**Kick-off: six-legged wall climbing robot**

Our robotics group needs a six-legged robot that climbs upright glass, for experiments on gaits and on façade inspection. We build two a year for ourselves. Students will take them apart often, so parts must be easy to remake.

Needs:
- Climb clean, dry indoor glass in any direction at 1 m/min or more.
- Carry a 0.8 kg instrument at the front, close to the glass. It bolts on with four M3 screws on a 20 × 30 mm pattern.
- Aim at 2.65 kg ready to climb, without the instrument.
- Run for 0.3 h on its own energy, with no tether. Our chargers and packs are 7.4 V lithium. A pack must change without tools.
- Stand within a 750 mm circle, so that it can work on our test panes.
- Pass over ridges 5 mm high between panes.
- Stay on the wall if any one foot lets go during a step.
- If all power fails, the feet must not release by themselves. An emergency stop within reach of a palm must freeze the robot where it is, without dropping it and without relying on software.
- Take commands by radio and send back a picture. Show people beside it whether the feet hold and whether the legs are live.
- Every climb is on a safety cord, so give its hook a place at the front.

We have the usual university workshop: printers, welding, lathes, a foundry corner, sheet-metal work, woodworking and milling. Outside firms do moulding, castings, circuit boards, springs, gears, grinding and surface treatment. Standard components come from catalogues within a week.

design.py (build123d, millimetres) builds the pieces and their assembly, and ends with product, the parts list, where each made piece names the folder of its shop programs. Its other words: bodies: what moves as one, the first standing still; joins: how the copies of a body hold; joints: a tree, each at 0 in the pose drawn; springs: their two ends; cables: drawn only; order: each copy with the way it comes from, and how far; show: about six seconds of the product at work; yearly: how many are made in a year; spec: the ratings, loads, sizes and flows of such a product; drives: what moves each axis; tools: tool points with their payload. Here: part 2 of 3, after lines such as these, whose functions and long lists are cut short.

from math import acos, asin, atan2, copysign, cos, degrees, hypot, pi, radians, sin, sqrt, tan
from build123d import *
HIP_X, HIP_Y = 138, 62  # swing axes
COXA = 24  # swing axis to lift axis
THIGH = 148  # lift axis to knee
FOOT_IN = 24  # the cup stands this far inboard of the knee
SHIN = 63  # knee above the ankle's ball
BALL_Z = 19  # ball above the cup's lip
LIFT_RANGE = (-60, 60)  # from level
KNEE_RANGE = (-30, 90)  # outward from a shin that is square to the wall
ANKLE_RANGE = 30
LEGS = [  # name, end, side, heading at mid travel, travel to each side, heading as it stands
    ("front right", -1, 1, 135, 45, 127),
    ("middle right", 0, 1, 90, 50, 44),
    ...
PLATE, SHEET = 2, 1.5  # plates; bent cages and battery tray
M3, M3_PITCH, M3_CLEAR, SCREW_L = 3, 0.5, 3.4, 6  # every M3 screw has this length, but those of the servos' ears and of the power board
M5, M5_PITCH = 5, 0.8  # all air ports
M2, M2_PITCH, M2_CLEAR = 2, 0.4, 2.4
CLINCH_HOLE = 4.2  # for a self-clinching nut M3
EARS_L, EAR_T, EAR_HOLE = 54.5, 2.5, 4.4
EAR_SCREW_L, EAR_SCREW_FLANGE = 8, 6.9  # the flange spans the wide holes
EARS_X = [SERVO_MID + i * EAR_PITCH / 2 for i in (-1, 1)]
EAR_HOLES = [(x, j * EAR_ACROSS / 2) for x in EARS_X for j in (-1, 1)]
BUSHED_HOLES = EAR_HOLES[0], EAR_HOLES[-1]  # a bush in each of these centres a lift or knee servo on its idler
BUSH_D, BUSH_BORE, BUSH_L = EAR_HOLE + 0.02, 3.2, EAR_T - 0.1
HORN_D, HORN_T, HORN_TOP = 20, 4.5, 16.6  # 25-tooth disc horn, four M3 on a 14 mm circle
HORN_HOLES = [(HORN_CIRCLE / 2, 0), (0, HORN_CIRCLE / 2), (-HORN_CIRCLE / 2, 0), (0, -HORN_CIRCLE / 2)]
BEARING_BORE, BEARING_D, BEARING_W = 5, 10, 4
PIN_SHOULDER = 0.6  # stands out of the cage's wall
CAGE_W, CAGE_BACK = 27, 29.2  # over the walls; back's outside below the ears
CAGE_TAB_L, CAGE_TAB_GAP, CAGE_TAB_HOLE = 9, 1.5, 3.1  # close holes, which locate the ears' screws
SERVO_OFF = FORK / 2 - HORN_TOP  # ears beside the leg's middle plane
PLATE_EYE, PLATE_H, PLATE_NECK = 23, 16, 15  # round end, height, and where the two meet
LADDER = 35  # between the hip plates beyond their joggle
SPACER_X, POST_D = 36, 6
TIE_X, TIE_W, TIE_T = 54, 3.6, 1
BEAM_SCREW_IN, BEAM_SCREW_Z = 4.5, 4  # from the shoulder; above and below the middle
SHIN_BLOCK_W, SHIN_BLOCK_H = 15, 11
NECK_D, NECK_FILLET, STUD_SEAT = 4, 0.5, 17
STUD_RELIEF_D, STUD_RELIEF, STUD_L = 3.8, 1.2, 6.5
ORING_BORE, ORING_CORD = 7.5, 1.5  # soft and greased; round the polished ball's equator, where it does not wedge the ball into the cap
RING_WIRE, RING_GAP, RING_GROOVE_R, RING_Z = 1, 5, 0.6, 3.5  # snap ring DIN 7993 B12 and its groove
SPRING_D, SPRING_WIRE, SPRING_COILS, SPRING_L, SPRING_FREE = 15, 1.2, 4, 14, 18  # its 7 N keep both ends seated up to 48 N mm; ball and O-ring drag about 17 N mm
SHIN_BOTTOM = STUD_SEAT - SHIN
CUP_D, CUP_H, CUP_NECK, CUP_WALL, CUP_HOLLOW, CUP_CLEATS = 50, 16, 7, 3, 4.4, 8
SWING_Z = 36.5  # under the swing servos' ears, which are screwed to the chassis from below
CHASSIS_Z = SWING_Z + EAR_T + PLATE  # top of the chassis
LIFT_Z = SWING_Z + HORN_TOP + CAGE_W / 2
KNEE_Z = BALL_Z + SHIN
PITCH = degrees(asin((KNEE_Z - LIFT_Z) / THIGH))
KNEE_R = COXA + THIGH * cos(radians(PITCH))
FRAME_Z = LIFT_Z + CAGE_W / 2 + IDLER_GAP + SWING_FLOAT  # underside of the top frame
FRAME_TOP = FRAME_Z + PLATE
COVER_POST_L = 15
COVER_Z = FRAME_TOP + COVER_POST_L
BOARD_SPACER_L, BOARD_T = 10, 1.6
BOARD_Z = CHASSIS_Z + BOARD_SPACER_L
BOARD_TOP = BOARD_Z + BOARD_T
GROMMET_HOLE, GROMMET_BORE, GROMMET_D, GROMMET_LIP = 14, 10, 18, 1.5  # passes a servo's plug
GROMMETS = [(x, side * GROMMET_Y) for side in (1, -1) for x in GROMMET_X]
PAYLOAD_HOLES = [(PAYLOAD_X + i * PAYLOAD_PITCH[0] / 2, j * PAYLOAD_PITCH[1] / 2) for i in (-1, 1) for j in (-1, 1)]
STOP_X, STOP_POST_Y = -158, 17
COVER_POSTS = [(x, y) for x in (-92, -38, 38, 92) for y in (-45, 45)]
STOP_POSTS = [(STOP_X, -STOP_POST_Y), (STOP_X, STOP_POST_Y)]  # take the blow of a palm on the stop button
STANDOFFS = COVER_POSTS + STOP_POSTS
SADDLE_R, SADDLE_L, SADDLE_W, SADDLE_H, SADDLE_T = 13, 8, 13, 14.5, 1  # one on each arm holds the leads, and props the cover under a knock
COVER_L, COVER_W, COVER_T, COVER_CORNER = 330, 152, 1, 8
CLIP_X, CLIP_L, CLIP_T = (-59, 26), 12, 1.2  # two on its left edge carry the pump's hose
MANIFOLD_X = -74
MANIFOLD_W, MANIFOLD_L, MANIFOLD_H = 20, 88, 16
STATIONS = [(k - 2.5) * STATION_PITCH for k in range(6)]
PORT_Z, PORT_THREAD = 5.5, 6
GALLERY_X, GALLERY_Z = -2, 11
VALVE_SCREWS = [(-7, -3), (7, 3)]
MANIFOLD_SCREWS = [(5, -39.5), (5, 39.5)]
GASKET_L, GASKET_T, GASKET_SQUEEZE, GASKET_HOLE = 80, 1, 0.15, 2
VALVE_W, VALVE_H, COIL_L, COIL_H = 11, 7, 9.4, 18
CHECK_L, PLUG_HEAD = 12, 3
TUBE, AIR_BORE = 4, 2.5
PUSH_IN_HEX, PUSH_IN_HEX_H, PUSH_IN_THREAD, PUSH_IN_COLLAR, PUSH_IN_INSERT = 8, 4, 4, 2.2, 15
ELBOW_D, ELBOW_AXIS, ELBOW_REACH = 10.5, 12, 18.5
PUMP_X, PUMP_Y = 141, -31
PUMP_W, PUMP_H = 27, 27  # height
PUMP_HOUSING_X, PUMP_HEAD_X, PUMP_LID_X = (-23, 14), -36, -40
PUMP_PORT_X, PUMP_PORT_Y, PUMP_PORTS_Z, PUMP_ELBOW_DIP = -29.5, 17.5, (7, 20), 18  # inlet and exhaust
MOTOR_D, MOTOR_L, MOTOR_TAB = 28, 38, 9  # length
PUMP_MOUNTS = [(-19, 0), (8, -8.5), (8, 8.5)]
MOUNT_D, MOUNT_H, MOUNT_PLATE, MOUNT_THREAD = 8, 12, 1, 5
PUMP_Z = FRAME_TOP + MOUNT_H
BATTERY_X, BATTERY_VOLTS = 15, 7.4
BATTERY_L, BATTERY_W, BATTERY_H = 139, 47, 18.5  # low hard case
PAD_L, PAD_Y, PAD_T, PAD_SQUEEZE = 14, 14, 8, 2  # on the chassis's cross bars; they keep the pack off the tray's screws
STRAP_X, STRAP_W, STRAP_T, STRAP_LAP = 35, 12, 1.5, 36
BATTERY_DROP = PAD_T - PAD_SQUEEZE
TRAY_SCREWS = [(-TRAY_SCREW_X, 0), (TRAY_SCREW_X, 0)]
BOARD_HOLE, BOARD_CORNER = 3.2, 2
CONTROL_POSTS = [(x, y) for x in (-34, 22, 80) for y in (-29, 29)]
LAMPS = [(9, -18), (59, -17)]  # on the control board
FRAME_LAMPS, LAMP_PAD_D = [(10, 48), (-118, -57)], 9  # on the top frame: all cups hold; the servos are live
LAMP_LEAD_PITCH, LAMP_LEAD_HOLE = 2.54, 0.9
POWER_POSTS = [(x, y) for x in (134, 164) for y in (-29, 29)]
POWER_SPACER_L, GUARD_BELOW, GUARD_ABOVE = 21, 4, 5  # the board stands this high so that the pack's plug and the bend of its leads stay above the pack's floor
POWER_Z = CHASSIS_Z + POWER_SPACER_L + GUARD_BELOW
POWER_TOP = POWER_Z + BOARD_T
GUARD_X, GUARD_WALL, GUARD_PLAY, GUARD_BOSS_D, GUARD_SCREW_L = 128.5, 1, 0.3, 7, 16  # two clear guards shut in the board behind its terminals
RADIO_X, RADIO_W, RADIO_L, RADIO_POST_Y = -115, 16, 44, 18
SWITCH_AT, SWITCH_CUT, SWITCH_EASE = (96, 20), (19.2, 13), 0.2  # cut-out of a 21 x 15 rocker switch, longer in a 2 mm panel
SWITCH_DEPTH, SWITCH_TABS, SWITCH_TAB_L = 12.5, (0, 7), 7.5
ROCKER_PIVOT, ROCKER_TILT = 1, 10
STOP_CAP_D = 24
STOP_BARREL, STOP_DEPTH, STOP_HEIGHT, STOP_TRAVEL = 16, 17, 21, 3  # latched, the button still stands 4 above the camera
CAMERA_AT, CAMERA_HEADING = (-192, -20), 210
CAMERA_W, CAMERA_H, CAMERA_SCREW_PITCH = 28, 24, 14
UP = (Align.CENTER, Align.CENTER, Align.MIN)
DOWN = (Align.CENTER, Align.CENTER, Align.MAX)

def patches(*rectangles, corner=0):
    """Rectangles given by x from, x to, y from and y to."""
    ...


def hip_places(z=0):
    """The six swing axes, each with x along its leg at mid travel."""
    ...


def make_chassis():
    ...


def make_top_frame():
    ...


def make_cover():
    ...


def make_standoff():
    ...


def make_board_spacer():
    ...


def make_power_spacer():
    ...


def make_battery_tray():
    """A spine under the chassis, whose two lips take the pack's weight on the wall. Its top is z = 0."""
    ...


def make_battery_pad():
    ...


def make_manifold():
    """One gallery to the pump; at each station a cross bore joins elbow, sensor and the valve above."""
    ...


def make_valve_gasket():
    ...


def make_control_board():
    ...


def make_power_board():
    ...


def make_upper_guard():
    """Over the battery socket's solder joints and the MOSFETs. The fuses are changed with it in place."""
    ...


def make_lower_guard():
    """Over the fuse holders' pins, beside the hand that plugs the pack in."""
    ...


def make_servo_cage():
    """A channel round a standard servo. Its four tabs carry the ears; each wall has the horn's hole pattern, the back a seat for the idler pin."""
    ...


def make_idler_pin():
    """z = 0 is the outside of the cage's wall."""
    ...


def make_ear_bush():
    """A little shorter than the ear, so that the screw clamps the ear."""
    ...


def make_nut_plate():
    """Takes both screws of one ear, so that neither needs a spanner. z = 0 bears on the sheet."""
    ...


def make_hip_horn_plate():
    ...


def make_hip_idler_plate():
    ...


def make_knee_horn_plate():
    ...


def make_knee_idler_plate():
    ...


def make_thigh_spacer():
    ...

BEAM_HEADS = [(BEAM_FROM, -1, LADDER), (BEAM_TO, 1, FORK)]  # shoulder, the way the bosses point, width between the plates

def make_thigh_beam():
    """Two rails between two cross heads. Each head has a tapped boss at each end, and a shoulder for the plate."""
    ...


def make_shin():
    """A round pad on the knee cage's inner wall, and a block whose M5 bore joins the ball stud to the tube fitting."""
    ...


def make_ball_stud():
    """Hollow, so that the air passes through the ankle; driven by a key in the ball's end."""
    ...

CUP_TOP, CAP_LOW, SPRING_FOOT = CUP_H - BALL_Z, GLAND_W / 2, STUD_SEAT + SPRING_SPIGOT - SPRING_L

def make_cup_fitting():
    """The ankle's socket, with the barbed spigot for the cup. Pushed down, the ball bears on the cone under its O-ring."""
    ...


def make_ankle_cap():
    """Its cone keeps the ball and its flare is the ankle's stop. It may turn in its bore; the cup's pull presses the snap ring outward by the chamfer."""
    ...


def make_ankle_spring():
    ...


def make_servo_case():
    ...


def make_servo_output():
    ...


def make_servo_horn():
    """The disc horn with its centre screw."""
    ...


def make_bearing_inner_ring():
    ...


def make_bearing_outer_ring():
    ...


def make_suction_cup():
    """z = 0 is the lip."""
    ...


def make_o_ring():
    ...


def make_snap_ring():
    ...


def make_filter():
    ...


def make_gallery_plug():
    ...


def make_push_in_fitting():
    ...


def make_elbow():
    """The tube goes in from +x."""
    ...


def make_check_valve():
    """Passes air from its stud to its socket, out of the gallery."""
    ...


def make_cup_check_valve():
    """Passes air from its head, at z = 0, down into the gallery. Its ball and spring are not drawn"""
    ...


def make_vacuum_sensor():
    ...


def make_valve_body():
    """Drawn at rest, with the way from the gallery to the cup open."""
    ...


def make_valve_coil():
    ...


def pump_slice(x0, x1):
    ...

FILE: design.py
def make_pump_housing():
    with BuildPart() as housing:
        add(pump_slice(*PUMP_HOUSING_X))
        with Locations(*[Location((x, y, 0), (180, 0, 0)) for x, y in PUMP_MOUNTS]):
            Hole(M3 / 2, MOUNT_THREAD + 2)
    return housing.part


def make_pump_head():
    with BuildPart() as head:
        add(pump_slice(PUMP_HEAD_X, PUMP_HOUSING_X[0]))
        with Locations(*[Location((PUMP_PORT_X, PUMP_PORT_Y, z), (-90, 0, 0)) for z in PUMP_PORTS_Z]):
            Cylinder(5, PUMP_PORT_Y, align=DOWN)
            CounterBoreHole(AIR_BORE / 2, M5 / 2, PORT_THREAD, PUMP_PORT_Y)
    return head.part


def make_pump_lid():
    with BuildPart() as lid:
        add(pump_slice(PUMP_LID_X, PUMP_HEAD_X))
        with Locations(Location((PUMP_LID_X, 0, PUMP_H / 2), (0, -90, 0))), GridLocations(PUMP_H - 7, PUMP_W - 7, 2, 2):
            Cylinder(2.2, 1.5, align=UP)
    return lid.part


def make_pump_motor():
    with BuildPart() as motor:
        with Locations((0, 0, PUMP_H)):
            Cylinder(MOTOR_D / 2, MOTOR_L, align=UP)
        fillet(motor.faces().sort_by(Axis.Z)[-1].edges(), 1)
        with Locations((0, 0, PUMP_H + MOTOR_L)):
            Cylinder(7, 2.5, align=UP)  # bearing boss
            Cylinder(1.2, 3.5, align=UP)
            with GridLocations(2 * MOTOR_TAB + 2, 0, 2, 1):
                Box(0.6, 2.8, 4, align=UP)
    return motor.part


def make_pump_end_cap():
    """The black brush cap round the motor's bearing boss."""
    with BuildPart() as cap:
        with Locations((0, 0, PUMP_H + MOTOR_L)):
            Cylinder(MOTOR_D / 2 - 1, 1.5, align=UP)
            Hole(7)
            with GridLocations(2 * MOTOR_TAB + 2, 0, 2, 1):
                Box(0.6, 2.8, 4, mode=Mode.SUBTRACT)
    return cap.part


def make_mount_foot():
    with BuildPart() as foot:
        Cylinder(MOUNT_D / 2, MOUNT_PLATE, align=UP)
        Cylinder(M3 * 0.8, MOUNT_THREAD + 1, align=UP)
        Cylinder(M3 / 2, MOUNT_THREAD, align=UP, mode=Mode.SUBTRACT)
    return foot.part


def make_mount_rubber():
    with BuildPart() as rubber:
        with Locations((0, 0, MOUNT_PLATE)):
            Cylinder(MOUNT_D / 2, MOUNT_H - 2 * MOUNT_PLATE, align=UP)
        Cylinder(M3 * 0.8, MOUNT_THREAD + 1, align=UP, mode=Mode.SUBTRACT)
    return rubber.part


def make_mount_stud():
    with BuildPart() as stud:
        with Locations((0, 0, MOUNT_H)):
            Cylinder(MOUNT_D / 2, MOUNT_PLATE, align=DOWN)
            Cylinder(M3 / 2, MOUNT_THREAD + 1, align=UP)
    return stud.part


# Bought: electrics

def make_battery():
    with BuildPart() as pack:
        Box(BATTERY_L, BATTERY_W, BATTERY_H, align=DOWN)
        fillet(pack.edges(), 2)
    return pack.part


def make_radio():
    with BuildPart() as radio:
        Box(RADIO_W, RADIO_L, BOARD_T, align=UP)
        Box(RADIO_W - 3, RADIO_L - 18, BOARD_T + 2.4, align=UP)
        with GridLocations(0, 2 * RADIO_POST_Y, 1, 2):
            Hole(BOARD_HOLE / 2)
    return radio.part


def make_lamp():
    with BuildPart() as lamp:
        Cylinder(2.5, 8.6, align=UP)
        fillet(lamp.faces().sort_by(Axis.Z)[-1].edges(), 2.4)
        Cylinder(2.9, 1, align=UP)
        with GridLocations(LAMP_LEAD_PITCH, 0, 2, 1):
            Box(0.5, 0.5, 4, align=DOWN)
    return lamp.part


def make_frame_lamp():
    """Its lead leaves the holder toward -y."""
    with BuildPart() as lamp:
        Cylinder(2.5, 11, align=UP)
        fillet(lamp.faces().sort_by(Axis.Z)[-1].edges(), 2.4)
        Cylinder(3.5, 4, align=UP)
    return lamp.part


def make_camera():
    """The lens looks along +x."""
    with BuildPart() as camera:
        Box(CAMERA_W, CAMERA_W, CAMERA_H, align=UP)
        fillet(camera.edges(), 2.5)
        with Locations(Location((CAMERA_W / 2, 0, CAMERA_H / 2), (0, 90, 0))):
            Cylinder(6, 8, align=UP)
            with Locations((0, 0, 8)):
                Cylinder(7.5, 4, align=DOWN)
                Hole(4.5, 1)
        with Locations(Rot(180, 0, 0)), GridLocations(0, CAMERA_SCREW_PITCH, 1, 2):
            Hole(M3 / 2, 6)
    return camera.part


def make_switch_housing():
    length, width = SWITCH_CUT
    with BuildPart() as housing:
        Box(21, 15, 2, align=UP)
        fillet(housing.edges().filter_by(Axis.Z), 1)
        chamfer(housing.faces().sort_by(Axis.Z)[-1].edges(), 0.5)
        Box(length - 0.3, width - 0.3, SWITCH_DEPTH, align=DOWN)
        with BuildSketch(Plane.XZ):  # snap wedges
            with BuildLine():
                Polyline((length / 2 - 0.2, -PLATE), (length / 2 + 0.5, -PLATE - 0.1), (length / 2 - 0.2, -8), close=True)
            make_face()
            mirror(about=Plane.YZ)
        extrude(amount=3, both=True)
        with Locations((0, 0, -4.6)):
            Box(length - 2.3, width - 1.7, 10, align=UP, mode=Mode.SUBTRACT)
        with Locations(Location((0, 0, ROCKER_PIVOT), (90, 0, 0))):
            Cylinder(0.65, width - 0.8, mode=Mode.SUBTRACT)
        with Locations(*[(x, 0, -SWITCH_DEPTH) for x in SWITCH_TABS]):
            Box(0.8, 4.8, SWITCH_TAB_L, align=DOWN)
    return housing.part


def make_switch_rocker():
    """Origin on its pivot."""
    r, width = SWITCH_CUT[0] / 2 - 1.3, SWITCH_CUT[1]
    with BuildPart() as rocker:
        with BuildSketch(Plane.XZ):
            Circle(r)
            Polygon((0, 1.3), (-r, 2.8), (-r, -2), (r, -2), (r, 2.8), align=None, mode=Mode.INTERSECT)
        extrude(amount=width / 2 - 1, both=True)
        Cylinder(0.6, width - 0.9, rotation=(90, 0, 0))
    return rocker.part


def make_stop_body():
    with BuildPart() as body:
        Cylinder(STOP_BARREL / 2 + 1, STOP_HEIGHT, align=UP)
        Cylinder(STOP_BARREL / 2, 9, align=DOWN)
        Cylinder(STOP_BARREL / 2 - 1, STOP_DEPTH, align=DOWN)
        with Locations((0, 0, -STOP_DEPTH)), GridLocations(0, 6, 1, 2):
            Box(2.8, 0.5, 5, align=DOWN)
        with Locations((0, 0, STOP_HEIGHT)):
            Hole(5.1, STOP_HEIGHT)
    return body.part


def make_stop_cap():
    with BuildPart() as cap:
        with Locations((0, 0, STOP_HEIGHT + STOP_TRAVEL)):
            Cylinder(STOP_CAP_D / 2, 7, align=UP)
            fillet(cap.faces().sort_by(Axis.Z)[-1].edges(), 4)
            Cylinder(5, 11, align=DOWN)
    return cap.part


def make_stop_nut():
    with BuildPart() as nut:
        with BuildSketch():
            RegularPolygon(STOP_BARREL / 2 + 1.5, 6, major_radius=False)
            Circle(STOP_BARREL / 2, mode=Mode.SUBTRACT)
        extrude(amount=-3)
    return nut.part


# Bought: fasteners

def button_screw(length):
    """ISO 7380 M3."""
    with BuildPart() as screw:
        with BuildSketch(Plane.XZ):
            with BuildLine():
                Polyline((1.15, 1.65), (0, 1.65), (0, -length), (M3 / 2 - 0.35, -length), (M3 / 2, 0.35 - length), (M3 / 2, 0), (2.85, 0), (2.85, 0.25))
                RadiusArc((2.85, 0.25), (1.15, 1.65), -3.3)
            make_face()
        revolve(axis=Axis.Z)
        with BuildSketch(Plane.XY.offset(1.65)):
            RegularPolygon(0.98, 6, major_radius=False)
        extrude(amount=-1.05, mode=Mode.SUBTRACT)
    return screw.part


def make_screw():
    return button_screw(SCREW_L)


def make_ear_screw():
    """ISO 7380-2 M3."""
    with BuildPart() as screw:
        add(button_screw(EAR_SCREW_L))
        Cylinder(EAR_SCREW_FLANGE / 2, 0.6, align=UP)
    return screw.part


def make_guard_screw():
    return button_screw(GUARD_SCREW_L)


def make_valve_screw():
    """ISO 4762 M2 x 12."""
    with BuildPart() as screw:
        Cylinder(1.9, M2, align=UP)
        Cylinder(M2 / 2, 12, align=DOWN)
        with BuildSketch(Plane.XY.offset(M2)):
            RegularPolygon(0.75, 6, major_radius=False)
        extrude(amount=-1.1, mode=Mode.SUBTRACT)
    return screw.part


def make_clinch_nut():
    with BuildPart() as nut:
        Cylinder(3.15, 1.5, align=UP)
        Cylinder(CLINCH_HOLE / 2, 0.9, align=DOWN)
        Hole(M3 / 2)
    return nut.part


def make_cover_post():
    with BuildPart() as standoff:
        with BuildSketch():
            RegularPolygon(2.75, 6, major_radius=False)
        extrude(amount=COVER_POST_L)
        Cylinder(M3 / 2, 6, align=DOWN)
        with Locations((0, 0, COVER_POST_L)):
            Hole(M3 / 2, 6)
    return standoff.part


def make_wire_saddle():
    """An adhesive foot and a hoop, whose split top springs open for the leads; they run along x."""
    with BuildPart() as saddle:
        Box(SADDLE_L, SADDLE_W, SADDLE_T, align=UP)
        with BuildSketch(Plane.YZ), Locations((0, SADDLE_H / 2)):
            RectangleRounded(SADDLE_W, SADDLE_H, 2 * SADDLE_T)
            RectangleRounded(SADDLE_W - 2 * SADDLE_T, SADDLE_H - 2 * SADDLE_T, SADDLE_T, mode=Mode.SUBTRACT)
            Rectangle(SADDLE_T / 2, SADDLE_H, align=(Align.CENTER, Align.MIN), mode=Mode.SUBTRACT)
        extrude(amount=SADDLE_T, both=True)
    return saddle.part


def make_grommet():
    with BuildPart() as grommet:
        with Locations((0, 0, GROMMET_LIP / 2), (0, 0, -PLATE - GROMMET_LIP / 2)):
            Cylinder(GROMMET_D / 2, GROMMET_LIP)
        Cylinder(GROMMET_HOLE / 2, PLATE, align=DOWN)
        Hole(GROMMET_BORE / 2)
    return grommet.part


def make_hose_clip():
    """Its jaws grip the cover's edge, which runs along x with its underside at the origin; the hose snaps into its hook from below."""
    hook = (COVER_W / 2 + PUMP_HOSE_Y, PUMP_HOSE_Z - COVER_Z)
    with BuildPart() as clip:
        with BuildSketch(Plane.YZ):
            add(patches((-CLIP_T, hook[0] + CLIP_T / 2, -CLIP_T, COVER_T + CLIP_T), (hook[0] - CLIP_T / 2, hook[0] + CLIP_T / 2, hook[1], 0)))
            add(patches((0, 2 * hook[0], 0, COVER_T)), mode=Mode.SUBTRACT)
            with Locations(hook):
                Circle(TUBE / 2 + CLIP_T)
                Circle(TUBE / 2, mode=Mode.SUBTRACT)
                Rectangle(0.8 * TUBE, TUBE, align=(Align.CENTER, Align.MAX), mode=Mode.SUBTRACT)
        extrude(amount=CLIP_L / 2, both=True)
    return clip.part


def make_battery_strap():
    """Drawn round the pack and the chassis, whose underside is z = 0, with its free end lapped under the pack."""
    height = PLATE + BATTERY_DROP + BATTERY_H
    with BuildPart() as strap:
        with BuildSketch(Plane.YZ):
            with Locations((0, PLATE - height / 2)):
                RectangleRounded(BATTERY_W + 2 * STRAP_T, height + 2 * STRAP_T, STRAP_T)
                Rectangle(BATTERY_W, height, mode=Mode.SUBTRACT)
            with Locations((0, PLATE - height)):
                Rectangle(STRAP_LAP, 2 * STRAP_T, align=(Align.CENTER, Align.MAX))
        extrude(amount=STRAP_W / 2, both=True)
    return strap.part


def make_cable_tie():
    """Drawn round both hip plates, with its head on the +y side."""
    width = LADDER + 2 * PLATE
    with BuildPart() as tie:
        with BuildSketch(Plane.YZ):
            RectangleRounded(width + 2 * TIE_T, PLATE_H + 2 * TIE_T, TIE_T)
            Rectangle(width, PLATE_H, mode=Mode.SUBTRACT)
        extrude(amount=TIE_W / 2, both=True)
        with Locations((0, width / 2 + 2.5, PLATE_H / 2 - 2)):
            Box(TIE_W + 2, 4.6, 5)
    return tie.part


# Where everything stands

FLIP = Rot(180, 0, 0)
RADIO_POSTS = [(RADIO_X, -RADIO_POST_Y), (RADIO_X, RADIO_POST_Y)]
BOARD_POSTS = CONTROL_POSTS + RADIO_POSTS
MANIFOLD_FEET = [(MANIFOLD_X + x, y) for x, y in MANIFOLD_SCREWS]
PUMP_FEET = [(PUMP_X + x, PUMP_Y + y) for x, y in PUMP_MOUNTS]
PUMP_HOSE_Y, PUMP_HOSE_Z = -MANIFOLD_L / 2 - CHECK_L - ELBOW_AXIS, FRAME_TOP + 7


class Leg:
    """The frames of one leg. Left and right legs have the same pieces, turned over so that all horns face the rear."""

    def __init__(self, number, name, end, side, rest, travel, heading):
        self.number, self.name, self.end, self.side, self.rest, self.travel, self.heading = number, name, end, side, rest, travel, heading
        self.hand = -side  # the horns' side of the leg, looking outward
        self.hip_body, self.thigh_body, self.shin_body, self.foot_body = (f"{name} {link}" for link in ("hip", "thigh", "shin", "foot"))
        self.seat = Location((end * HIP_X, side * HIP_Y, 0), (0, 0, rest))
        self.hip = Location((end * HIP_X, side * HIP_Y, 0), (0, 0, heading))
        self.thigh = self.hip * Pos(COXA, 0, LIFT_Z) * Rot(0, -PITCH, 0)
        self.fork = self.thigh if self.hand > 0 else self.thigh * FLIP
        self.knee_fork = self.fork * Pos(THIGH, 0, 0) * Rot(0, 180, 0)
        self.shin = self.hip * Pos(KNEE_R, 0, KNEE_Z)
        self.ball = self.shin * Pos(-FOOT_IN, 0, -SHIN)
        lying, upright = (Plane((0, self.hand * SERVO_OFF, 0), x, (0, self.hand, 0)).location for x in ((1, 0, 0), (0, 0, 1)))
        self.servos = [self.seat * Pos(0, 0, SWING_Z), self.hip * Pos(COXA, 0, LIFT_Z) * lying, self.shin * upright]
        self.horns = [self.hip * Pos(0, 0, SWING_Z), self.thigh * lying, self.thigh * Pos(THIGH, 0, 0) * lying]
        self.idlers = [self.hip * Pos(0, 0, LIFT_Z + CAGE_W / 2), *(servo * Pos(0, 0, -CAGE_BACK) * FLIP for servo in self.servos[1:])]


legs = [Leg(k + 1, *row) for k, row in enumerate(LEGS)]
servos = [place for leg in legs for place in leg.servos]
horns = [place for leg in legs for place in leg.horns]
idlers = [place for leg in legs for place in leg.idlers]
SEAT_T, HORN_PLATE_T = (PLATE, SHEET, SHEET), (SHEET, PLATE, PLATE)  # sheet at the ears and on the horn, for swing, lift and knee
EAR_FACES = FLIP, Pos(0, 0, EAR_T), Pos(0, 0, EAR_T)  # where the heads of their ear screws bear
SIDES = [Rot(-90, 0, 0), FLIP * Rot(-90, 0, 0)]  # z toward the horn side and toward the idler side of a thigh
THIGH_SCREWS = [(SPACER_X, 0, LADDER)] + [(x + way * BEAM_SCREW_IN, z, width) for x, way, width in BEAM_HEADS for z in (-BEAM_SCREW_Z, BEAM_SCREW_Z)]
manifold_at = Pos(MANIFOLD_X, 0, CHASSIS_Z)
valves = [manifold_at * Pos(0, y, MANIFOLD_H + GASKET_T - GASKET_SQUEEZE) for y in STATIONS]
sensors = [manifold_at * Pos(MANIFOLD_W / 2, y, PORT_Z) * Rot(0, 90, 0) for y in STATIONS]
check_at = manifold_at * Plane((GALLERY_X, -MANIFOLD_L / 2, GALLERY_Z), (0, 0, 1), (0, -1, 0)).location
pump_at = Pos(PUMP_X, PUMP_Y, PUMP_Z)
elbows = [*(manifold_at * Pos(-MANIFOLD_W / 2, y, PORT_Z) * Rot(0, -90, 0) for y in STATIONS), check_at * Pos(0, 0, CHECK_L),
          pump_at * Location((PUMP_PORT_X, PUMP_PORT_Y, PUMP_PORTS_Z[0]), (-90, 0, 180 - PUMP_ELBOW_DIP))]
tray_at = Pos(BATTERY_X, 0, CHASSIS_Z - PLATE)
switch_at = Location((*SWITCH_AT, FRAME_TOP), (0, 0, 90))
rocker_at = switch_at * Pos(0, 0, ROCKER_PIVOT) * Rot(0, ROCKER_TILT, 0)
stop_at = Pos(STOP_X, 0, FRAME_TOP)
frame_lamps = [Location((*spot, FRAME_TOP), (0, 0, turn)) for spot, turn in zip(FRAME_LAMPS, (0, 150))]
camera_at = Location((*CAMERA_AT, FRAME_TOP), (0, 0, CAMERA_HEADING))

if __name__ == "__main__":
    screw, ear_screw, clinch, saddle = make_screw(), make_ear_screw(), make_clinch_nut(), make_wire_saddle()
    case, output, horn = make_servo_case(), make_servo_output(), make_servo_horn()
    cage, pin, inner_ring, outer_ring = make_servo_cage(), make_idler_pin(), make_bearing_inner_ring(), make_bearing_outer_ring()
    hip_horn_plate, hip_idler_plate, knee_horn_plate, knee_idler_plate = make_hip_horn_plate(), make_hip_idler_plate(), make_knee_horn_plate(), make_knee_idler_plate()
    beam, thigh_spacer, tie, shin, push_in = make_thigh_beam(), make_thigh_spacer(), make_cable_tie(), make_shin(), make_push_in_fitting()
    stud, spring, cap, fitting, o_ring, mesh, cup = make_ball_stud(), make_ankle_spring(), make_ankle_cap(), make_cup_fitting(), make_o_ring(), make_filter(), make_suction_cup()
    standoff, cover_post, board_spacer, lamp, pad = make_standoff(), make_cover_post(), make_board_spacer(), make_lamp(), make_battery_pad()
    valve, coil, valve_screw, sensor, elbow = make_valve_body(), make_valve_coil(), make_valve_screw(), make_vacuum_sensor(), make_elbow()
    mount_foot, mount_rubber, mount_stud, grommet = make_mount_foot(), make_mount_rubber(), make_mount_stud(), make_grommet()
    bush, snap_ring, cup_check, frame_lamp, clip, strap = make_ear_bush(), make_snap_ring(), make_cup_check_valve(), make_frame_lamp(), make_hose_clip(), make_battery_strap()
    nut_plate, power_spacer, guard_screw = make_nut_plate(), make_power_spacer(), make_guard_screw()
    assembly = Compound(children=[
        Pos(0, 0, CHASSIS_Z) * make_chassis(),  # Chassis-1
        Pos(0, 0, FRAME_Z) * make_top_frame(),  # Top frame-1
        Pos(0, 0, COVER_Z) * make_cover(),  # Cover-1
        *[Pos(x, y, CHASSIS_Z) * standoff for x, y in STANDOFFS],  # Standoff
        *[Pos(x, y, CHASSIS_Z - PLATE) * FLIP * screw for x, y in STANDOFFS],  # Standoff screw
        *[Pos(x, y, FRAME_TOP) * cover_post for x, y in COVER_POSTS],  # Cover post
        *[Pos(x, y, COVER_Z + COVER_T) * screw for x, y in COVER_POSTS],  # Cover screw
        *[Pos(x, y, FRAME_TOP) * screw for x, y in STOP_POSTS],  # Frame screw
        *[place * Pos(-SADDLE_R, 0, 0) * saddle for place in hip_places(FRAME_TOP)],  # Wire saddle
        *[Pos(x, -COVER_W / 2, COVER_Z) * clip for x in CLIP_X],  # Hose clip
        *[Pos(x, y, CHASSIS_Z) * grommet for x, y in GROMMETS],  # Grommet
        *[Pos(x, y, CHASSIS_Z) * clinch for x, y in PAYLOAD_HOLES],  # Payload nut
        *[place * case for place in servos],  # Servo case
        *[place * output for place in horns],  # Servo output
        *[place * horn for place in horns],  # Servo horn
        *[place * Pos(x, y) * face * ear_screw for leg in legs for place, face in zip(leg.servos, EAR_FACES) for x, y in EAR_HOLES],  # Ear screw
        *[place * Pos(x, 0) * face * Pos(0, 0, -EAR_T - t) * FLIP * nut_plate for leg in legs for place, face, t in zip(leg.servos, EAR_FACES, SEAT_T) for x in EARS_X],  # Nut plate
        *[place * Pos(x, y, BUSH_L) * FLIP * bush for leg in legs for place in leg.servos[1:] for x, y in BUSHED_HOLES],  # Ear bush
        *[place * Pos(x, y, HORN_TOP + t) * screw for leg in legs for place, t in zip(leg.horns, HORN_PLATE_T) for x, y in HORN_HOLES],  # Horn screw
        *[place * cage for leg in legs for place in leg.servos[1:]],  # Servo cage
        *[place * pin for place in idlers],  # Idler pin
        *[place * Pos(0, 0, PIN_SHOULDER) * inner_ring for place in idlers],  # Bearing inner ring
        *[place * Pos(0, 0, PIN_SHOULDER) * outer_ring for place in idlers],  # Bearing outer ring
        *[place * Pos(0, 0, PIN_SHOULDER + BEARING_W) * screw for place in idlers],  # Pin screw
        *[leg.fork * hip_horn_plate for leg in legs],  # Hip horn plate
        *[leg.fork * FLIP * hip_idler_plate for leg in legs],  # Hip idler plate
        *[leg.knee_fork * knee_horn_plate for leg in legs],  # Knee horn plate
        *[leg.knee_fork * FLIP * knee_idler_plate for leg in legs],  # Knee idler plate
        *[leg.fork * beam for leg in legs],  # Thigh beam
        *[leg.fork * Pos(SPACER_X, -LADDER / 2, 0) * SIDES[0] * thigh_spacer for leg in legs],  # Thigh spacer
        *[leg.fork * side * Pos(x, z, width / 2 + PLATE) * screw for leg in legs for side in SIDES for x, z, width in THIGH_SCREWS],  # Thigh screw
        *[leg.fork * Pos(TIE_X, 0, 0) * tie for leg in legs],  # Cable tie
        *[leg.shin * shin for leg in legs],  # Shin
        *[leg.shin * Pos(SHEET - CAGE_W / 2, 0, -COXA) * Rot(0, 90, 0) * Pos(x, y) * screw for leg in legs for x, y in HORN_HOLES],  # Shin screw
        *[leg.shin * Pos(-FOOT_IN, 0, SHIN_BOTTOM + SHIN_BLOCK_H) * Rot(0, 0, 90) * push_in for leg in legs],  # Tube fitting
        *[leg.ball * stud for leg in legs],  # Ball stud
        *[leg.ball * Pos(0, 0, SPRING_FOOT) * spring for leg in legs],  # Ankle spring
        *[leg.ball * cap for leg in legs],  # Ankle cap
        *[leg.ball * Pos(0, 0, RING_Z) * snap_ring for leg in legs],  # Snap ring
        *[leg.ball * fitting for leg in legs],  # Cup fitting
        *[leg.ball * o_ring for leg in legs],  # O-ring
        *[leg.ball * Pos(0, 0, CUP_TOP - CUP_NECK) * mesh for leg in legs],  # Filter
        *[leg.ball * Pos(0, 0, -BALL_Z) * cup for leg in legs],  # Suction cup
        manifold_at * make_manifold(),  # Manifold-1
        manifold_at * Pos(0, 0, MANIFOLD_H) * make_valve_gasket(),  # Valve gasket-1
        manifold_at * Pos(GALLERY_X, MANIFOLD_L / 2, GALLERY_Z) * Rot(-90, 0, 0) * make_gallery_plug(),  # Gallery plug-1
        check_at * make_check_valve(),  # Check valve-1
        *[manifold_at * Pos(GALLERY_X, y, MANIFOLD_H) * cup_check for y in STATIONS],  # Cup check valve
        *[place * valve for place in valves],  # Valve body
        *[place * coil for place in valves],  # Valve coil
        *[place * Pos(x, y, VALVE_H) * valve_screw for place in valves for x, y in VALVE_SCREWS],  # Valve screw
        *[place * sensor for place in sensors],  # Vacuum sensor
        *[place * elbow for place in elbows],  # Elbow
        *[Pos(x, y, CHASSIS_Z - PLATE) * FLIP * screw for x, y in MANIFOLD_FEET],  # Manifold screw
        pump_at * make_pump_housing(),  # Pump housing-1
        pump_at * make_pump_head(),  # Pump head-1
        pump_at * make_pump_lid(),  # Pump lid-1
        pump_at * make_pump_motor(),  # Pump motor-1
        pump_at * make_pump_end_cap(),  # Pump end cap-1
        *[Pos(x, y, FRAME_TOP) * mount_foot for x, y in PUMP_FEET],  # Mount foot
        *[Pos(x, y, FRAME_TOP) * mount_rubber for x, y in PUMP_FEET],  # Mount rubber
        *[Pos(x, y, FRAME_TOP) * mount_stud for x, y in PUMP_FEET],  # Mount stud
        *[Pos(x, y, FRAME_Z) * FLIP * screw for x, y in PUMP_FEET],  # Mount screw
        Pos(0, 0, BOARD_Z) * make_control_board(),  # Control board-1
        Pos(0, 0, POWER_Z) * make_power_board(),  # Power board-1
        Pos(0, 0, POWER_TOP) * make_upper_guard(),  # Upper guard-1
        Pos(0, 0, POWER_Z) * make_lower_guard(),  # Lower guard-1
        *[Pos(x, y, CHASSIS_Z) * power_spacer for x, y in POWER_POSTS],  # Power spacer
        *[Pos(x, y, POWER_TOP + GUARD_ABOVE) * guard_screw for x, y in POWER_POSTS],  # Guard screw
        Pos(RADIO_X, 0, BOARD_Z) * make_radio(),  # Radio-1
        *[Pos(x, y, BOARD_TOP) * lamp for x, y in LAMPS],  # Lamp
        *[place * frame_lamp for place in frame_lamps],  # Frame lamp
        *[Pos(x, y, CHASSIS_Z) * board_spacer for x, y in BOARD_POSTS],  # Board spacer

        *[Pos(x, y, CHASSIS_Z - PLATE) * FLIP * screw for x, y in BOARD_POSTS + POWER_POSTS],  # Spacer screw
        *[Pos(x, y, BOARD_TOP) * screw for x, y in BOARD_POSTS],  # Board screw
        tray_at * Pos(0, 0, -BATTERY_DROP) * make_battery(),  # Battery-1
        tray_at * make_battery_tray(),  # Battery tray-1
        *[tray_at * Pos(x, y, -PAD_T) * pad for x, _ in TRAY_SCREWS for y in (-PAD_Y, PAD_Y)],  # Battery pad
        *[tray_at * Pos(x, 0, 0) * strap for x in (-STRAP_X, STRAP_X)],  # Battery strap
        *[tray_at * Pos(x, y, PLATE) * clinch for x, y in TRAY_SCREWS],  # Tray nut
        *[tray_at * Pos(x, y, -SHEET) * FLIP * screw for x, y in TRAY_SCREWS],  # Tray screw
        switch_at * make_switch_housing(),  # Main switch-1
        rocker_at * make_switch_rocker(),  # Switch rocker-1
        stop_at * make_stop_body(),  # Stop switch-1
        stop_at * make_stop_cap(),  # Stop button-1
        stop_at * Pos(0, 0, -PLATE) * make_stop_nut(),  # Stop nut-1
        camera_at * make_camera(),  # Camera-1
        *[camera_at * Pos(0, side * CAMERA_SCREW_PITCH / 2, -PLATE) * FLIP * screw for side in (-1, 1)],  # Camera screw
    ])


# The product

def copies(name, count, group=1):
    """The copies of a piece in one group of that count: the four screws of servo 5 are copies("Ear screw", 4, 5)."""
    return [f"{name}-{count * (group - 1) + k + 1}" for k in range(count)]


def point(frame, *local):
    return [round(v, 2) for v in (frame * Pos(*local)).position]


def way(frame, *local):
    return [round(v, 4) for v in (frame * Pos(*local)).position - frame.position]


def thread(male, d, pitch, start, end):
    return {"male": male, "d": d, "pitch": pitch, "from": list(start), "to": list(end)}


def made(folder, material, finish, **more):
    return {"folder": folder, "material": material, "finish": finish, **more}


def bought(name, material, finish, grams, **more):
    return {"bought": name, "material": material, "finish": finish, "grams": grams, **more}


SHEET_ALLOY, BAR_ALLOY, STAINLESS = "aluminium 5052-H32", "aluminium 6061-T6", "stainless steel 303"
SERVO = "hobby servo standard 65 g, digital, 270 deg, 3.2 N m, 7.4 V, 4 A, holds its position without pulses, with 25T aluminium disc horn"
BEARING = "flanged ball bearing MF105ZZ 5 x 10 x 4"
VALVE = "solenoid valve 3/2 for vacuum, manifold type, normally open, 7.4 V 1 W"
PUMP = "diaphragm vacuum pump 7.4 V 10 W, 4 l/min, 70 kPa"
MOUNT = "rubber mount 8 x 12, M3 male and female"
SWITCH = "rocker switch 21 x 15, 20 A 12 V DC"
STOP = "stop button 16 mm, latching mushroom, 1 NC, 3 A"
AIR_STUD = [thread(True, M5, M5_PITCH, (0, 0, 0), (0, 0, -PUSH_IN_THREAD))]

pieces = {
    "Chassis": made("chassis", SHEET_ALLOY, "black anodised"),
    "Top frame": made("top_frame", SHEET_ALLOY, "black anodised"),
    "Cover": made("cover", "PC", "#5a5658 clear plastic"),
    "Standoff": made("standoff", BAR_ALLOY, "aluminium"),
    "Board spacer": made("board_spacer", BAR_ALLOY, "aluminium"),
    "Power spacer": made("power_spacer", BAR_ALLOY, "aluminium"),
    "Upper guard": made("upper_guard", "PETG", "clear"),
    "Lower guard": made("lower_guard", "PETG", "clear"),
    "Battery tray": made("battery_tray", SHEET_ALLOY, "aluminium"),
    "Battery pad": made("battery_pad", "foam", "black foam"),
    "Manifold": made("manifold", BAR_ALLOY, "aluminium"),
    "Valve gasket": made("valve_gasket", "rubber NBR", "black rubber"),
    "Control board": made("control_board", "FR4", "green plastic"),
    "Power board": made("power_board", "FR4", "green plastic"),
    "Servo cage": made("servo_cage", SHEET_ALLOY, "aluminium"),
    "Idler pin": made("idler_pin", STAINLESS, "stainless steel"),
    "Ear bush": made("ear_bush", BAR_ALLOY, "aluminium"),
    "Nut plate": made("nut_plate", BAR_ALLOY, "aluminium"),
    "Hip horn plate": made("hip_horn_plate", SHEET_ALLOY, "aluminium"),
    "Hip idler plate": made("hip_idler_plate", SHEET_ALLOY, "aluminium"),
    "Knee horn plate": made("knee_horn_plate", SHEET_ALLOY, "aluminium"),
    "Knee idler plate": made("knee_idler_plate", SHEET_ALLOY, "aluminium"),
    "Thigh beam": made("thigh_beam", BAR_ALLOY, "aluminium"),
    "Thigh spacer": made("thigh_spacer", BAR_ALLOY, "aluminium"),
    "Shin": made("shin", BAR_ALLOY, "aluminium", threads=[
        thread(False, M5, M5_PITCH, (-FOOT_IN, 0, STUD_SEAT - SHIN), (-FOOT_IN, 0, SHIN_BOTTOM + SHIN_BLOCK_H))]),
    "Ball stud": made("ball_stud", STAINLESS, "stainless steel", threads=[
        thread(True, M5, M5_PITCH, (0, 0, STUD_SEAT + STUD_RELIEF), (0, 0, STUD_SEAT + STUD_L))]),
    "Cup fitting": made("cup_fitting", BAR_ALLOY, "aluminium"),
    "Ankle cap": made("ankle_cap", "acetal (POM)", "white plastic"),
    "Ankle spring": made("ankle_spring", "stainless steel 304", "stainless steel"),
    "Servo case": bought(SERVO, "PA6-GF30", "black plastic", 63.8),
    "Servo output": bought(SERVO, "brass", "brass", 1.2),
    "Servo horn": bought(SERVO, "aluminium", "aluminium", 3.8, threads=[
        thread(False, M3, M3_PITCH, (x, y, HORN_TOP), (x, y, HORN_TOP - HORN_T)) for x, y in HORN_HOLES]),
    "Bearing inner ring": bought(BEARING, "bearing steel", "steel", 0.4),
    "Bearing outer ring": bought(BEARING, "bearing steel", "steel", 0.9),
    "Suction cup": bought("flat suction cup 50 mm with cleats, polyurethane, 92 N at 60 kPa", "TPU", "#1f2a8c rubber", 8),
    "O-ring": {"bought": f"ORING {ORING_BORE}x{ORING_CORD}", "material": "rubber NBR"},  # 50 Shore A
    "Snap ring": bought("round wire snap ring DIN 7993 B12, in a bore 12, wire 1", "spring steel", "steel", 0.2, flexible=True),
    "Filter": bought("mesh filter disc 6 x 2 for suction cups", "brass", "brass", 0.2),
    "Tube fitting": bought("push-in fitting M5, 4 mm tube, straight, with sealing ring", "brass", "nickel", 3.5, threads=AIR_STUD),
    "Elbow": bought("push-in elbow M5, 4 mm tube, swivelling, with sealing ring", "PBT-GF30", "black plastic", 4.5, threads=AIR_STUD),
    "Check valve": bought("check valve M5 male to female, for vacuum, with sealing ring", "brass", "nickel", 4.5,
                          threads=AIR_STUD + [thread(False, M5, M5_PITCH, (0, 0, CHECK_L), (0, 0, CHECK_L - PORT_THREAD))]),
    "Cup check valve": bought("press-in check valve 3.5 x 4, for vacuum, soft seat, 0.4 mm orifice, opens at 3 kPa", STAINLESS, "stainless steel", 0.2),
    "Vacuum sensor": bought("vacuum sensor M5, 0 to -100 kPa, 5 V, analogue, with sealing ring", "PBT-GF30", "black plastic", 5, threads=AIR_STUD),
    "Valve body": bought(VALVE, "PBT-GF30", "light grey plastic", 2.5),
    "Valve coil": bought(VALVE, "steel", "dark grey plastic", 8),
    "Gallery plug": bought("blanking plug M5, with sealing ring", "brass", "nickel", 2, threads=AIR_STUD),
    "Pump housing": bought(PUMP, "PA6-GF30", "black plastic", 32, threads=[thread(False, M3, M3_PITCH, (x, y, 0), (x, y, MOUNT_THREAD + 2)) for x, y in PUMP_MOUNTS]),
    "Pump head": bought(PUMP, "PA6-GF30", "#b8a62e plastic", 12, threads=[
        thread(False, M5, M5_PITCH, (PUMP_PORT_X, PUMP_PORT_Y, z), (PUMP_PORT_X, PUMP_PORT_Y - PORT_THREAD, z)) for z in PUMP_PORTS_Z]),
    "Pump lid": bought(PUMP, "PA6-GF30", "black plastic", 6),
    "Pump motor": bought(PUMP, "steel", "zinc steel", 80),
    "Pump end cap": bought(PUMP, "PA6", "black plastic", 1),
    "Mount foot": bought(MOUNT, "steel", "zinc steel", 0.8, threads=[thread(False, M3, M3_PITCH, (0, 0, 0), (0, 0, MOUNT_THREAD))]),
    "Mount rubber": bought(MOUNT, "rubber NR", "black rubber", 0.5),
    "Mount stud": bought(MOUNT, "steel", "zinc steel", 0.7, threads=[thread(True, M3, M3_PITCH, (0, 0, MOUNT_H), (0, 0, MOUNT_H + MOUNT_THREAD + 1))]),
    "Battery": bought("hard-case lithium battery 2S 7.4 V 3.3 Ah 100 A, with protection board and thermistor, XT90 plug", "ABS", "black plastic", 200),
    "Battery strap": bought("hook-and-loop strap 12 x 200", "fabric", "black fabric", 1.5),
    "Radio": bought("serial radio module 2.4 GHz, 5 V", "FR4", "#1d3f73 plastic", 5),
    "Lamp": {"bought": "LED 5", "finish": "#e02030 clear plastic"},
    "Frame lamp": bought("LED lamp 5 mm, red, 5 V 15 mA, in a self-adhesive holder, with lead", "PC", "#e02030 clear plastic", 0.6),
    "Camera": bought("radio camera 28 mm, 7.4 V 1 W", "ABS", "black plastic", 25, threads=[
        thread(False, M3, M3_PITCH, (0, y, 0), (0, y, 6)) for y in (-CAMERA_SCREW_PITCH / 2, CAMERA_SCREW_PITCH / 2)]),
    "Main switch": bought(SWITCH, "PA6", "black plastic", 4),
    "Switch rocker": bought(SWITCH, "PA6", "black plastic", 1),
    "Stop switch": bought(STOP, "PA6", "black plastic", 9, threads=[thread(True, STOP_BARREL, 1, (0, 0, 0), (0, 0, -9))]),
    "Stop button": bought(STOP, "PA6", "#8c2a30 plastic", 4),
    "Stop nut": bought("panel nut M16 x 1", "PA6", "black plastic", 0.5, threads=[thread(False, STOP_BARREL, 1, (0, 0, 0), (0, 0, -3))]),
    "Cover post": bought("hexagon spacer M3 x 15, male and female", "aluminium", "aluminium", 1.1, threads=[
        thread(True, M3, M3_PITCH, (0, 0, 0), (0, 0, -6)), thread(False, M3, M3_PITCH, (0, 0, COVER_POST_L), (0, 0, COVER_POST_L - 6))]),
    "Wire saddle": bought("self-adhesive wire saddle 13 x 14.5", "PA6", "black plastic", 0.3),
    "Hose clip": bought("edge clip for a 4 mm hose, 1 mm panel", "PA6", "black plastic", 0.6),
    "Grommet": bought("rubber grommet for a 14 mm hole, 14 x 10, 2 mm panel", "rubber EPDM", "black rubber", 0.8),
    "Cable tie": bought("cable tie 3.6 x 140, nylon, 180 N", "PA6", "black plastic", 0.6, flexible=True),
    "Valve screw": {"bought": "ISO4762 M2x12"},
    "Ear screw": bought(f"flanged button head screw ISO 7380-2 M3 x {EAR_SCREW_L}", "steel", "zinc steel", 0.7, threads=[thread(True, M3, M3_PITCH, (0, 0, 0), (0, 0, -EAR_SCREW_L))]),
    "Guard screw": {"bought": f"ISO7380 M3x{GUARD_SCREW_L}"},
    **{f"{name} screw": {"bought": f"ISO7380 M3x{SCREW_L}"}
       for name in ("Standoff", "Frame", "Cover", "Horn", "Pin", "Thigh", "Shin", "Manifold", "Mount", "Spacer", "Board", "Tray", "Camera")},
    **{f"{name} nut": {"bought": "CLINCH M3"} for name in ("Tray", "Payload")},
}

ABOVE, BELOW, CLEAR = [0, 0, 1], [0, 0, -1], 120
RATED, PEAK, SPEED = 1.1, 3.2, 300  # a third of the stall torque in steady use; the speed is that under this load


def put(names, source=ABOVE, travel=CLEAR):
    return {"put": names, "from": source, "travel": travel}


def put_beside(names, frame, travel):
    """Lowered beside its place, then pushed home along the frame's axis."""
    return {"put": names, "path": [way(frame, 0, 0, travel), [0, 0, CLEAR]]}


def servo(n):
    return [f"Servo case-{n}", f"Servo output-{n}", f"Servo horn-{n}"]


def driven(n):
    return [f"Servo output-{n}", f"Servo horn-{n}", *copies("Horn screw", 4, n)]


def bushes(n):
    """Those of a lift or knee servo; the swing servos have none."""
    return copies("Ear bush", 2, n - 1 - (n - 1) // 3)


def bushed(n):
    return {"group": f"servo {n}", "steps": [{"put": servo(n)}, put(bushes(n), way(servos[n - 1], 0, 0, 1))]}


def nut_plates(n):
    """Those of a lift or knee servo slide in at the cage's open ends."""
    return [{"put": [name], "path": [way(servos[n - 1], end * CAGE_TAB_L, 0, 0), way(servos[n - 1], 0, 0, -CAGE_BACK)]} for name, end in zip(copies("Nut plate", 2, n), (-1, 1))]


def caged(n):
    return [f"Servo case-{n}", *bushes(n), *copies("Ear screw", 4, n), *copies("Nut plate", 2, n)]


def idler(n):
    return [f"Idler pin-{n}", f"Bearing inner ring-{n}", f"Pin screw-{n}"]


def bearing(n):
    return [f"Bearing inner ring-{n}", f"Bearing outer ring-{n}"]


bodies, joins, joints, drives, springs, leg_steps = {"body": ["Chassis-1"]}, [], [], [], [], []
for leg in legs:
    n, swing, lift, knee = leg.number, 3 * leg.number - 2, 3 * leg.number - 1, 3 * leg.number
    hip_cage, knee_cage = copies("Servo cage", 2, n)
    hip_horn, hip_idler, knee_horn, knee_idler = (f"{name} plate-{n}" for name in ("Hip horn", "Hip idler", "Knee horn", "Knee idler"))
    horn_screws, idler_screws = copies("Thigh screw", 5, 2 * n - 1), copies("Thigh screw", 5, 2 * n)
    bodies[leg.hip_body] = [hip_cage, *driven(swing), *caged(lift), *idler(swing), *idler(lift)]
    bodies[leg.thigh_body] = [f"Thigh beam-{n}", hip_horn, hip_idler, knee_horn, knee_idler, f"Thigh spacer-{n}", f"Cable tie-{n}", *horn_screws, *idler_screws,
                              *driven(lift), *driven(knee), f"Bearing outer ring-{lift}", f"Bearing outer ring-{knee}"]
    bodies[leg.shin_body] = [knee_cage, *caged(knee), *idler(knee), f"Shin-{n}", *copies("Shin screw", 4, n), f"Tube fitting-{n}", f"Ball stud-{n}", f"Ankle spring-{n}"]
    bodies[leg.foot_body] = [f"{name}-{n}" for name in ("Cup fitting", "Ankle cap", "Snap ring", "O-ring", "Filter", "Suction cup")]
    joins += [[name, "Chassis-1", "glue"] for name in copies("Nut plate", 2, swing)]  # bonded with two screws as the jig, so that they stay when the servo is out
    joins += [[f"Idler pin-{k}", seat, "press"] for k, seat in ((swing, hip_cage), (lift, hip_cage), (knee, knee_cage))]
    joins += [[f"Bearing outer ring-{k}", seat, "press"] for k, seat in ((lift, hip_idler), (knee, knee_idler))]
    joins += [[f"Bearing outer ring-{swing}", "Top frame-1", "glue"]]  # the retaining compound sets at the height at which the hip stands
    joins += [[name, f"Servo case-{k}", "press"] for k in (lift, knee) for name in bushes(k)]
    joins += [[f"Snap ring-{n}", f"Cup fitting-{n}", "snap"], [f"Cup check valve-{n}", "Manifold-1", "press"]]
    joins += [[f"Filter-{n}", f"Cup fitting-{n}", "press"], [f"Cable tie-{n}", hip_horn, "tie"], [f"Wire saddle-{n}", "Top frame-1", "glue"]]
    joins += [[f"Ball stud-{n}", f"Shin-{n}", "glue"]]  # screwed home with anaerobic sealant, which seals and locks the thread
    joins += [[f"Suction cup-{n}", f"Cup fitting-{n}", "snap"]]  # its neck is stretched over the barb
    across = way(leg.hip, 0, -1, 0)
    joints += [
        # The controller ends swing and lift sooner where a leg would meet its neighbour, or a middle thigh the cover's edge
        {"name": f"{leg.name} swing", "type": "hinge", "on": "body", "moves": leg.hip_body, "at": point(leg.hip, 0, 0, LIFT_Z), "axis": ABOVE,
         "range": [leg.rest - leg.travel - leg.heading, leg.rest + leg.travel - leg.heading]},
        {"name": f"{leg.name} lift", "type": "hinge", "on": leg.hip_body, "moves": leg.thigh_body, "at": point(leg.thigh, 0, 0, 0), "axis": across,
         "range": [round(limit - PITCH, 1) for limit in LIFT_RANGE]},
        {"name": f"{leg.name} knee", "type": "hinge", "on": leg.thigh_body, "moves": leg.shin_body, "at": point(leg.shin, 0, 0, 0), "axis": across, "range": list(KNEE_RANGE)},
        # The cap's flare stops the ankle on a cone of this angle, not at each of two angles
        {"name": f"{leg.name} ankle", "type": "ball", "on": leg.shin_body, "moves": leg.foot_body, "at": point(leg.ball, 0, 0, 0), "axis": ABOVE,
         "range": [-ANKLE_RANGE, ANKLE_RANGE], "lifted": True}]
    drives += [{"joint": f"{leg.name} {axis}", "by": servo(k)[:2], "rated": RATED, "peak": PEAK, "speed": SPEED} for axis, k in (("swing", swing), ("lift", lift), ("knee", knee))]
    springs += [{"copy": f"Ankle spring-{n}", "from": [leg.foot_body, point(leg.ball, 0, 0, SPRING_FOOT)], "to": [leg.shin_body, point(leg.ball, 0, 0, SPRING_FOOT + SPRING_L)]}]
    hip_frame, knee_frame = leg.servos[1:]
    horn_side, idler_side = way(hip_frame, 0, 0, 1), way(hip_frame, 0, 0, -1)
    leg_steps += [
        {"group": leg.hip_body, "steps": [
            {"put": [hip_cage]}, put([f"Idler pin-{lift}"], horn_side),
            {"put": [f"Idler pin-{swing}"], "path": [[0, 0, -8], way(hip_frame, 0, 0, 40)]}]},
        put([f"@{leg.hip_body}"]),
        {"put": copies("Horn screw", 4, swing), "path": [[0, 0, 7], way(hip_frame, 8, 0, 0), way(hip_frame, 0, 0, 30), [0, 0, CLEAR]]},
        put(bearing(swing)), put([f"Pin screw-{swing}"]),
        bushed(lift), put_beside([f"@servo {lift}"], hip_frame, 38), *nut_plates(lift), put_beside(copies("Ear screw", 4, lift), hip_frame, 14),
        put_beside([hip_horn], hip_frame, 12), put_beside(copies("Horn screw", 4, lift), hip_frame, 10),
        put([f"Thigh spacer-{n}"]), put_beside(horn_screws[:1], hip_frame, 10),
        {"group": f"{leg.name} hip idler", "steps": [{"put": [hip_idler]}, put(bearing(lift), horn_side)]},
        put_beside([f"@{leg.name} hip idler"], hip_frame, -14), put_beside([f"Pin screw-{lift}", idler_screws[0]], hip_frame, -10),
        {"group": leg.foot_body, "steps": [{"put": [f"Cup fitting-{n}"]}, *(put([f"{name}-{n}"]) for name in ("O-ring", "Ball stud", "Ankle cap", "Snap ring", "Ankle spring"))]},
        bushed(knee),
        {"group": f"{leg.name} knee idler", "steps": [{"put": [knee_idler]}, put(bearing(knee), horn_side)]},
        {"group": leg.shin_body, "steps": [
            {"put": [knee_cage]}, put([f"Idler pin-{knee}"], horn_side),
            put([f"Shin-{n}"], way(leg.shin, -1, 0, 0)),
            {"put": copies("Shin screw", 4, n), "path": [way(leg.shin, 7, 0, 0), [0, 0, 8], way(knee_frame, 0, 0, 40)]},
            put([f"@servo {knee}"], horn_side), *nut_plates(knee), put(copies("Ear screw", 4, knee), horn_side), put([f"Tube fitting-{n}"]),
            put([f"@{leg.foot_body}"], BELOW), put([f"Filter-{n}"], BELOW), put([f"Suction cup-{n}"], BELOW),
            put([knee_horn], horn_side), put(copies("Horn screw", 4, knee), horn_side), put([f"Thigh beam-{n}"], idler_side), put(horn_screws[3:], horn_side),
            put([f"@{leg.name} knee idler"], idler_side), put([f"Pin screw-{knee}", *idler_screws[3:]], idler_side)]},
        put([f"@{leg.shin_body}"], way(leg.thigh, 1, 0, 0), 2 * CLEAR),
        put_beside(horn_screws[1:3], hip_frame, 10), put_beside(idler_screws[1:3], hip_frame, -10),
        {"put": [f"Cable tie-{n}"], "in_place": "tied"}]

SWINGS = [3 * leg.number - 2 for leg in legs]
joins += [[nut, "Chassis-1", "press"] for nut in copies("Tray nut", 2) + copies("Payload nut", 4)]
joins += [[lamp_copy, "Control board-1", "solder"] for lamp_copy in copies("Lamp", len(LAMPS))]
joins += [[name, "Chassis-1", "snap"] for name in copies("Grommet", len(GROMMETS))]
joins += [["Main switch-1", "Top frame-1", "snap"], *([name, "Top frame-1", "glue"] for name in copies("Frame lamp", 2))]
joins += [[name, "Cover-1", "clamp"] for name in copies("Hose clip", 2)]
joins += [[name, "Chassis-1", "glue"] for name in copies("Battery pad", 4)]
joins += [[name, held, "tie"] for name in copies("Battery strap", 2) for held in ("Chassis-1", "Battery-1")]
bodies |= {"rocker": ["Switch rocker-1"], "stop button": ["Stop button-1"]}
joints += [
    {"name": "main switch", "type": "hinge", "on": "body", "moves": "rocker", "at": point(rocker_at, 0, 0, 0), "axis": way(switch_at, 0, -1, 0), "range": [0, 2 * ROCKER_TILT],
     "holds_by": ["Switch rocker-1", "Main switch-1"]},
    {"name": "stop", "type": "slide", "on": "body", "moves": "stop button", "at": point(stop_at, 0, 0, 0), "axis": BELOW, "range": [0, STOP_TRAVEL],
     "holds_by": ["Stop button-1", "Stop switch-1"]}]

order = [
    {"put": ["Chassis-1"]},
    put([name for n in SWINGS for name in copies("Nut plate", 2, n)]), put(copies("Tray nut", 2)), put(copies("Payload nut", 4)), put(copies("Grommet", len(GROMMETS))),
    # The swing servos hang loose on two screws each, so that they can shift
    *(put(servo(n), BELOW) for n in SWINGS), put([name for n in SWINGS for name in copies("Ear screw", 4, n)[::3]], BELOW),
    *leg_steps,
    {"group": "air block", "steps": [
        {"put": ["Manifold-1"]}, put(["Gallery plug-1"], [0, 1, 0]), put(["Check valve-1"], [0, -1, 0]), put(["Elbow-7"], [0, -1, 0]),
        put(copies("Vacuum sensor", 6), [1, 0, 0]), put(copies("Elbow", 6), [-1, 0, 0]), put(copies("Cup check valve", 6)), put(["Valve gasket-1"]),
        *(put([f"Valve body-{n}", f"Valve coil-{n}"]) for n in range(1, 7)), put(copies("Valve screw", 12))]},
    put(["@air block"]), put(copies("Manifold screw", 2), BELOW),
    put(copies("Board spacer", len(BOARD_POSTS)) + copies("Power spacer", len(POWER_POSTS))), put(copies("Spacer screw", len(BOARD_POSTS + POWER_POSTS)), BELOW),
    {"group": "controller", "steps": [{"put": ["Control board-1"]}, put(copies("Lamp", len(LAMPS)))]},
    put(["@controller"]), put(["Radio-1"]), put(copies("Board screw", len(BOARD_POSTS))),
    put(["Lower guard-1"]), put(["Power board-1"]), put(["Upper guard-1"]), put(copies("Guard screw", len(POWER_POSTS))),
    put(copies("Standoff", len(STANDOFFS))), put(copies("Standoff screw", len(STANDOFFS)), BELOW),
    {"group": "pump", "steps": [
        {"put": [f"Pump {part}-1" for part in ("housing", "head", "lid", "motor", "end cap")]}, put(["Elbow-8"], [0, 1, 0]),
        *(put([f"Mount {part}-{n}" for part in ("foot", "rubber", "stud")], BELOW) for n in range(1, 4))]},
    {"group": "frame", "steps": [
        {"put": ["Top frame-1"]}, put(["Main switch-1", "Switch rocker-1"]), put(["Stop switch-1", "Stop button-1"]), put(["Stop nut-1"], BELOW),
        put(["Camera-1"]), put(copies("Camera screw", 2), BELOW), put(["@pump"]), put(copies("Mount screw", 3), BELOW)]},
    # The frame's six countersunk seats draw the hips into line one by one; only then are the swing servos screwed tight, from below
    put(["@frame"]), put(copies("Frame screw", len(STOP_POSTS))), put(copies("Cover post", len(COVER_POSTS))),
    put([name for n in SWINGS for name in copies("Ear screw", 4, n)[1:3]], BELOW),
    put(copies("Wire saddle", len(legs))), put(copies("Frame lamp", 2)),
    put(["Battery tray-1"], BELOW), put(copies("Tray screw", 2), BELOW), put(copies("Battery pad", 4), BELOW),
    put(["Battery-1"], BELOW), {"put": copies("Battery strap", 2), "in_place": "tied"},
    put(["Cover-1"]), put(copies("Cover screw", len(COVER_POSTS))), put(copies("Hose clip", 2), [0, -1, 0], 12),
]

# Service: the battery unstraps and unplugs from below, without tools. Blade fuses and pump lie in the open; control board, radio and valves
# lift out once the cover is off. A lift or knee servo slides out once its horn plate is off. A swing servo drops out below
# once the lift servo is out and a key, through the hollow idler pin, has undone its horn.

# Electrics
# Source: the pack, 7.4 V and 100 A, by 6 mm2 wires and its XT90 plug (90 A), which is the isolator. A climb takes about 9 A; with all servos at stall it is 75 A.
#   The two guards shut in all joints ahead of the fuses. Screws, spacers and chassis are on neither pole.
# Servo rail, 7.4 V and 72 A at stall: three 25 A fuses and three 60 A MOSFETs side by side on the power board; three 2.5 mm2 wires for each pole,
#   in 24 A terminals, to the control board's planes. The controller arms it; then it holds itself on, through a reset or the loss of the logic rail too.
#   18 servos, 1.4 A each at rated torque and 4 A at stall, with their own drivers and potentiometers: a keyed socket and a three-wire lead each; pulses from two PCA9685.
#   Each has a shunt, read by its leg's INA3221. Over 3 A for 0.3 s, the controller halts the gait and steps that servo back until it takes its rated current;
#   over 1.5 A for 20 s, it sets all cups down. Behind that, each has a resettable fuse that opens at 3.5 A, below the stall current.
# Hold rail, 7.4 V and 2.6 A: from the pack through its own 5 A fuse and the main switch, so that no servo's overload stops it; to the control board by the link lead.
#   Pump, 1.4 A: a red and a black wire to its MOSFET on the power board. It runs unless the controller stops it, and so through a reset or the loss of the logic rail.
#   6 valves, 0.14 A each, behind a 1.5 A fuse: a two-wire lead each to a MOSFET with its flyback diode. Without current no cup is vented.
#   Camera, 0.14 A, behind a 0.5 A fuse: a two-wire lead.
# Logic rail: 5 V, 0.2 A, from the hold rail by the control board's regulator, for the controller, the pulse drivers, the monitors, the lamps and the buzzer.
#   6 vacuum sensors: a three-wire lead each to an analogue input. The pack's thermistor, by way of the link lead, and a divider on its voltage take the other two.
#   Radio: a four-wire lead to the serial port. Frame lamps: a two-wire lead each.
# Stop button, two wires to the control board, and main switch. Both act by hardware, and a comparator on the six sensors tells them whether any cup holds over 13 kPa.
#   The stop's open contact cuts the pulse drivers off from the controller, so that they repeat their last pulses, and cuts the valves' current.
#   On the wall the servos stay powered and hold the pose, on four cups with 1.08 N m and 1.35 A at most, and the pump runs on. A MOSFET bridges the main switch.
#   Once no cup holds, the stop cuts the servo rail until it is released and the controller arms it again, and the main switch cuts all rails.
#   If the logic rail fails, the digital servos keep their last position, and the main switch is no longer bridged.
# The buzzer warns of a low pack. If all power fails, each cup that holds keeps its vacuum behind its own check valve, but the legs go slack: the safety cord is for that.
# No lead fits the socket of another kind: servos have Molex KK, valves JST PH 2, sensors PH 3, the radio PH 4, the link PH 6, the stop button a latching JST XA,
#   the camera Molex PicoBlade and the frame lamps JST ZH.
# There are no brakes and no fan. Plugs are not drawn, and a lead of several wires is drawn as one

# Kinds of cable: diameter, finish and least bend. A flat lead's diameter is its thickness.
HOSE, SERVO_LEAD, THIN_LEAD = (TUBE, "#3f7fd0 plastic", 15), (1.4, "black plastic", 5.5), (1.2, "black plastic", 4.5)
POLES = {1: "#a82820 plastic", -1: "black plastic"}
PACK_WIRE, RAIL_WIRE, HOLD_WIRE = ({pole: (d, finish, bend) for pole, finish in POLES.items()} for d, bend in ((4.3, 14), (3, 10), (1.6, 5.5)))
LINK_LEAD, LINK_BOW = (1.6, "#b0702c plastic", 5.5), [(112, 6), (128, 36), (146, 36)]  # between the boards; it bows round the fuses, toward the rear right hip

# The hoses hang in free bows, which give them slack for each leg's whole range
HOSE_SAG = (8, -4, -6, 26, 46, -32)  # to the left of each leg
HOSE_BOW, HOSE_ARC, HOSE_EXIT_R, HOSE_BELLY_R = 60, 26, 28, 84  # height above the knee, radius down to the fitting, and reach at the cover's edge and at the widest
HOSE_LANES = {-1: [(-132, 58)], 0: [(-72, 61), (-24, 61)], 1: [(-54, 54), (54, 54), (118, 63)]}  # along the right edge to the front, middle and rear hip

# Ways of the leads
LEAD_LANE_Z, HOSE_Z = FRAME_TOP + 4, FRAME_TOP + 11.5  # between the top frame and the cover, below and above the pump's hose
UNDER_CHASSIS, UNDER_LIP, OVER_BAR = CHASSIS_Z - 14, CHASSIS_Z - 20, FRAME_TOP + 2
LEAD_LANE_X, LEAD_LANE_Y, LEAD_PITCH = 104, 35.5, 2
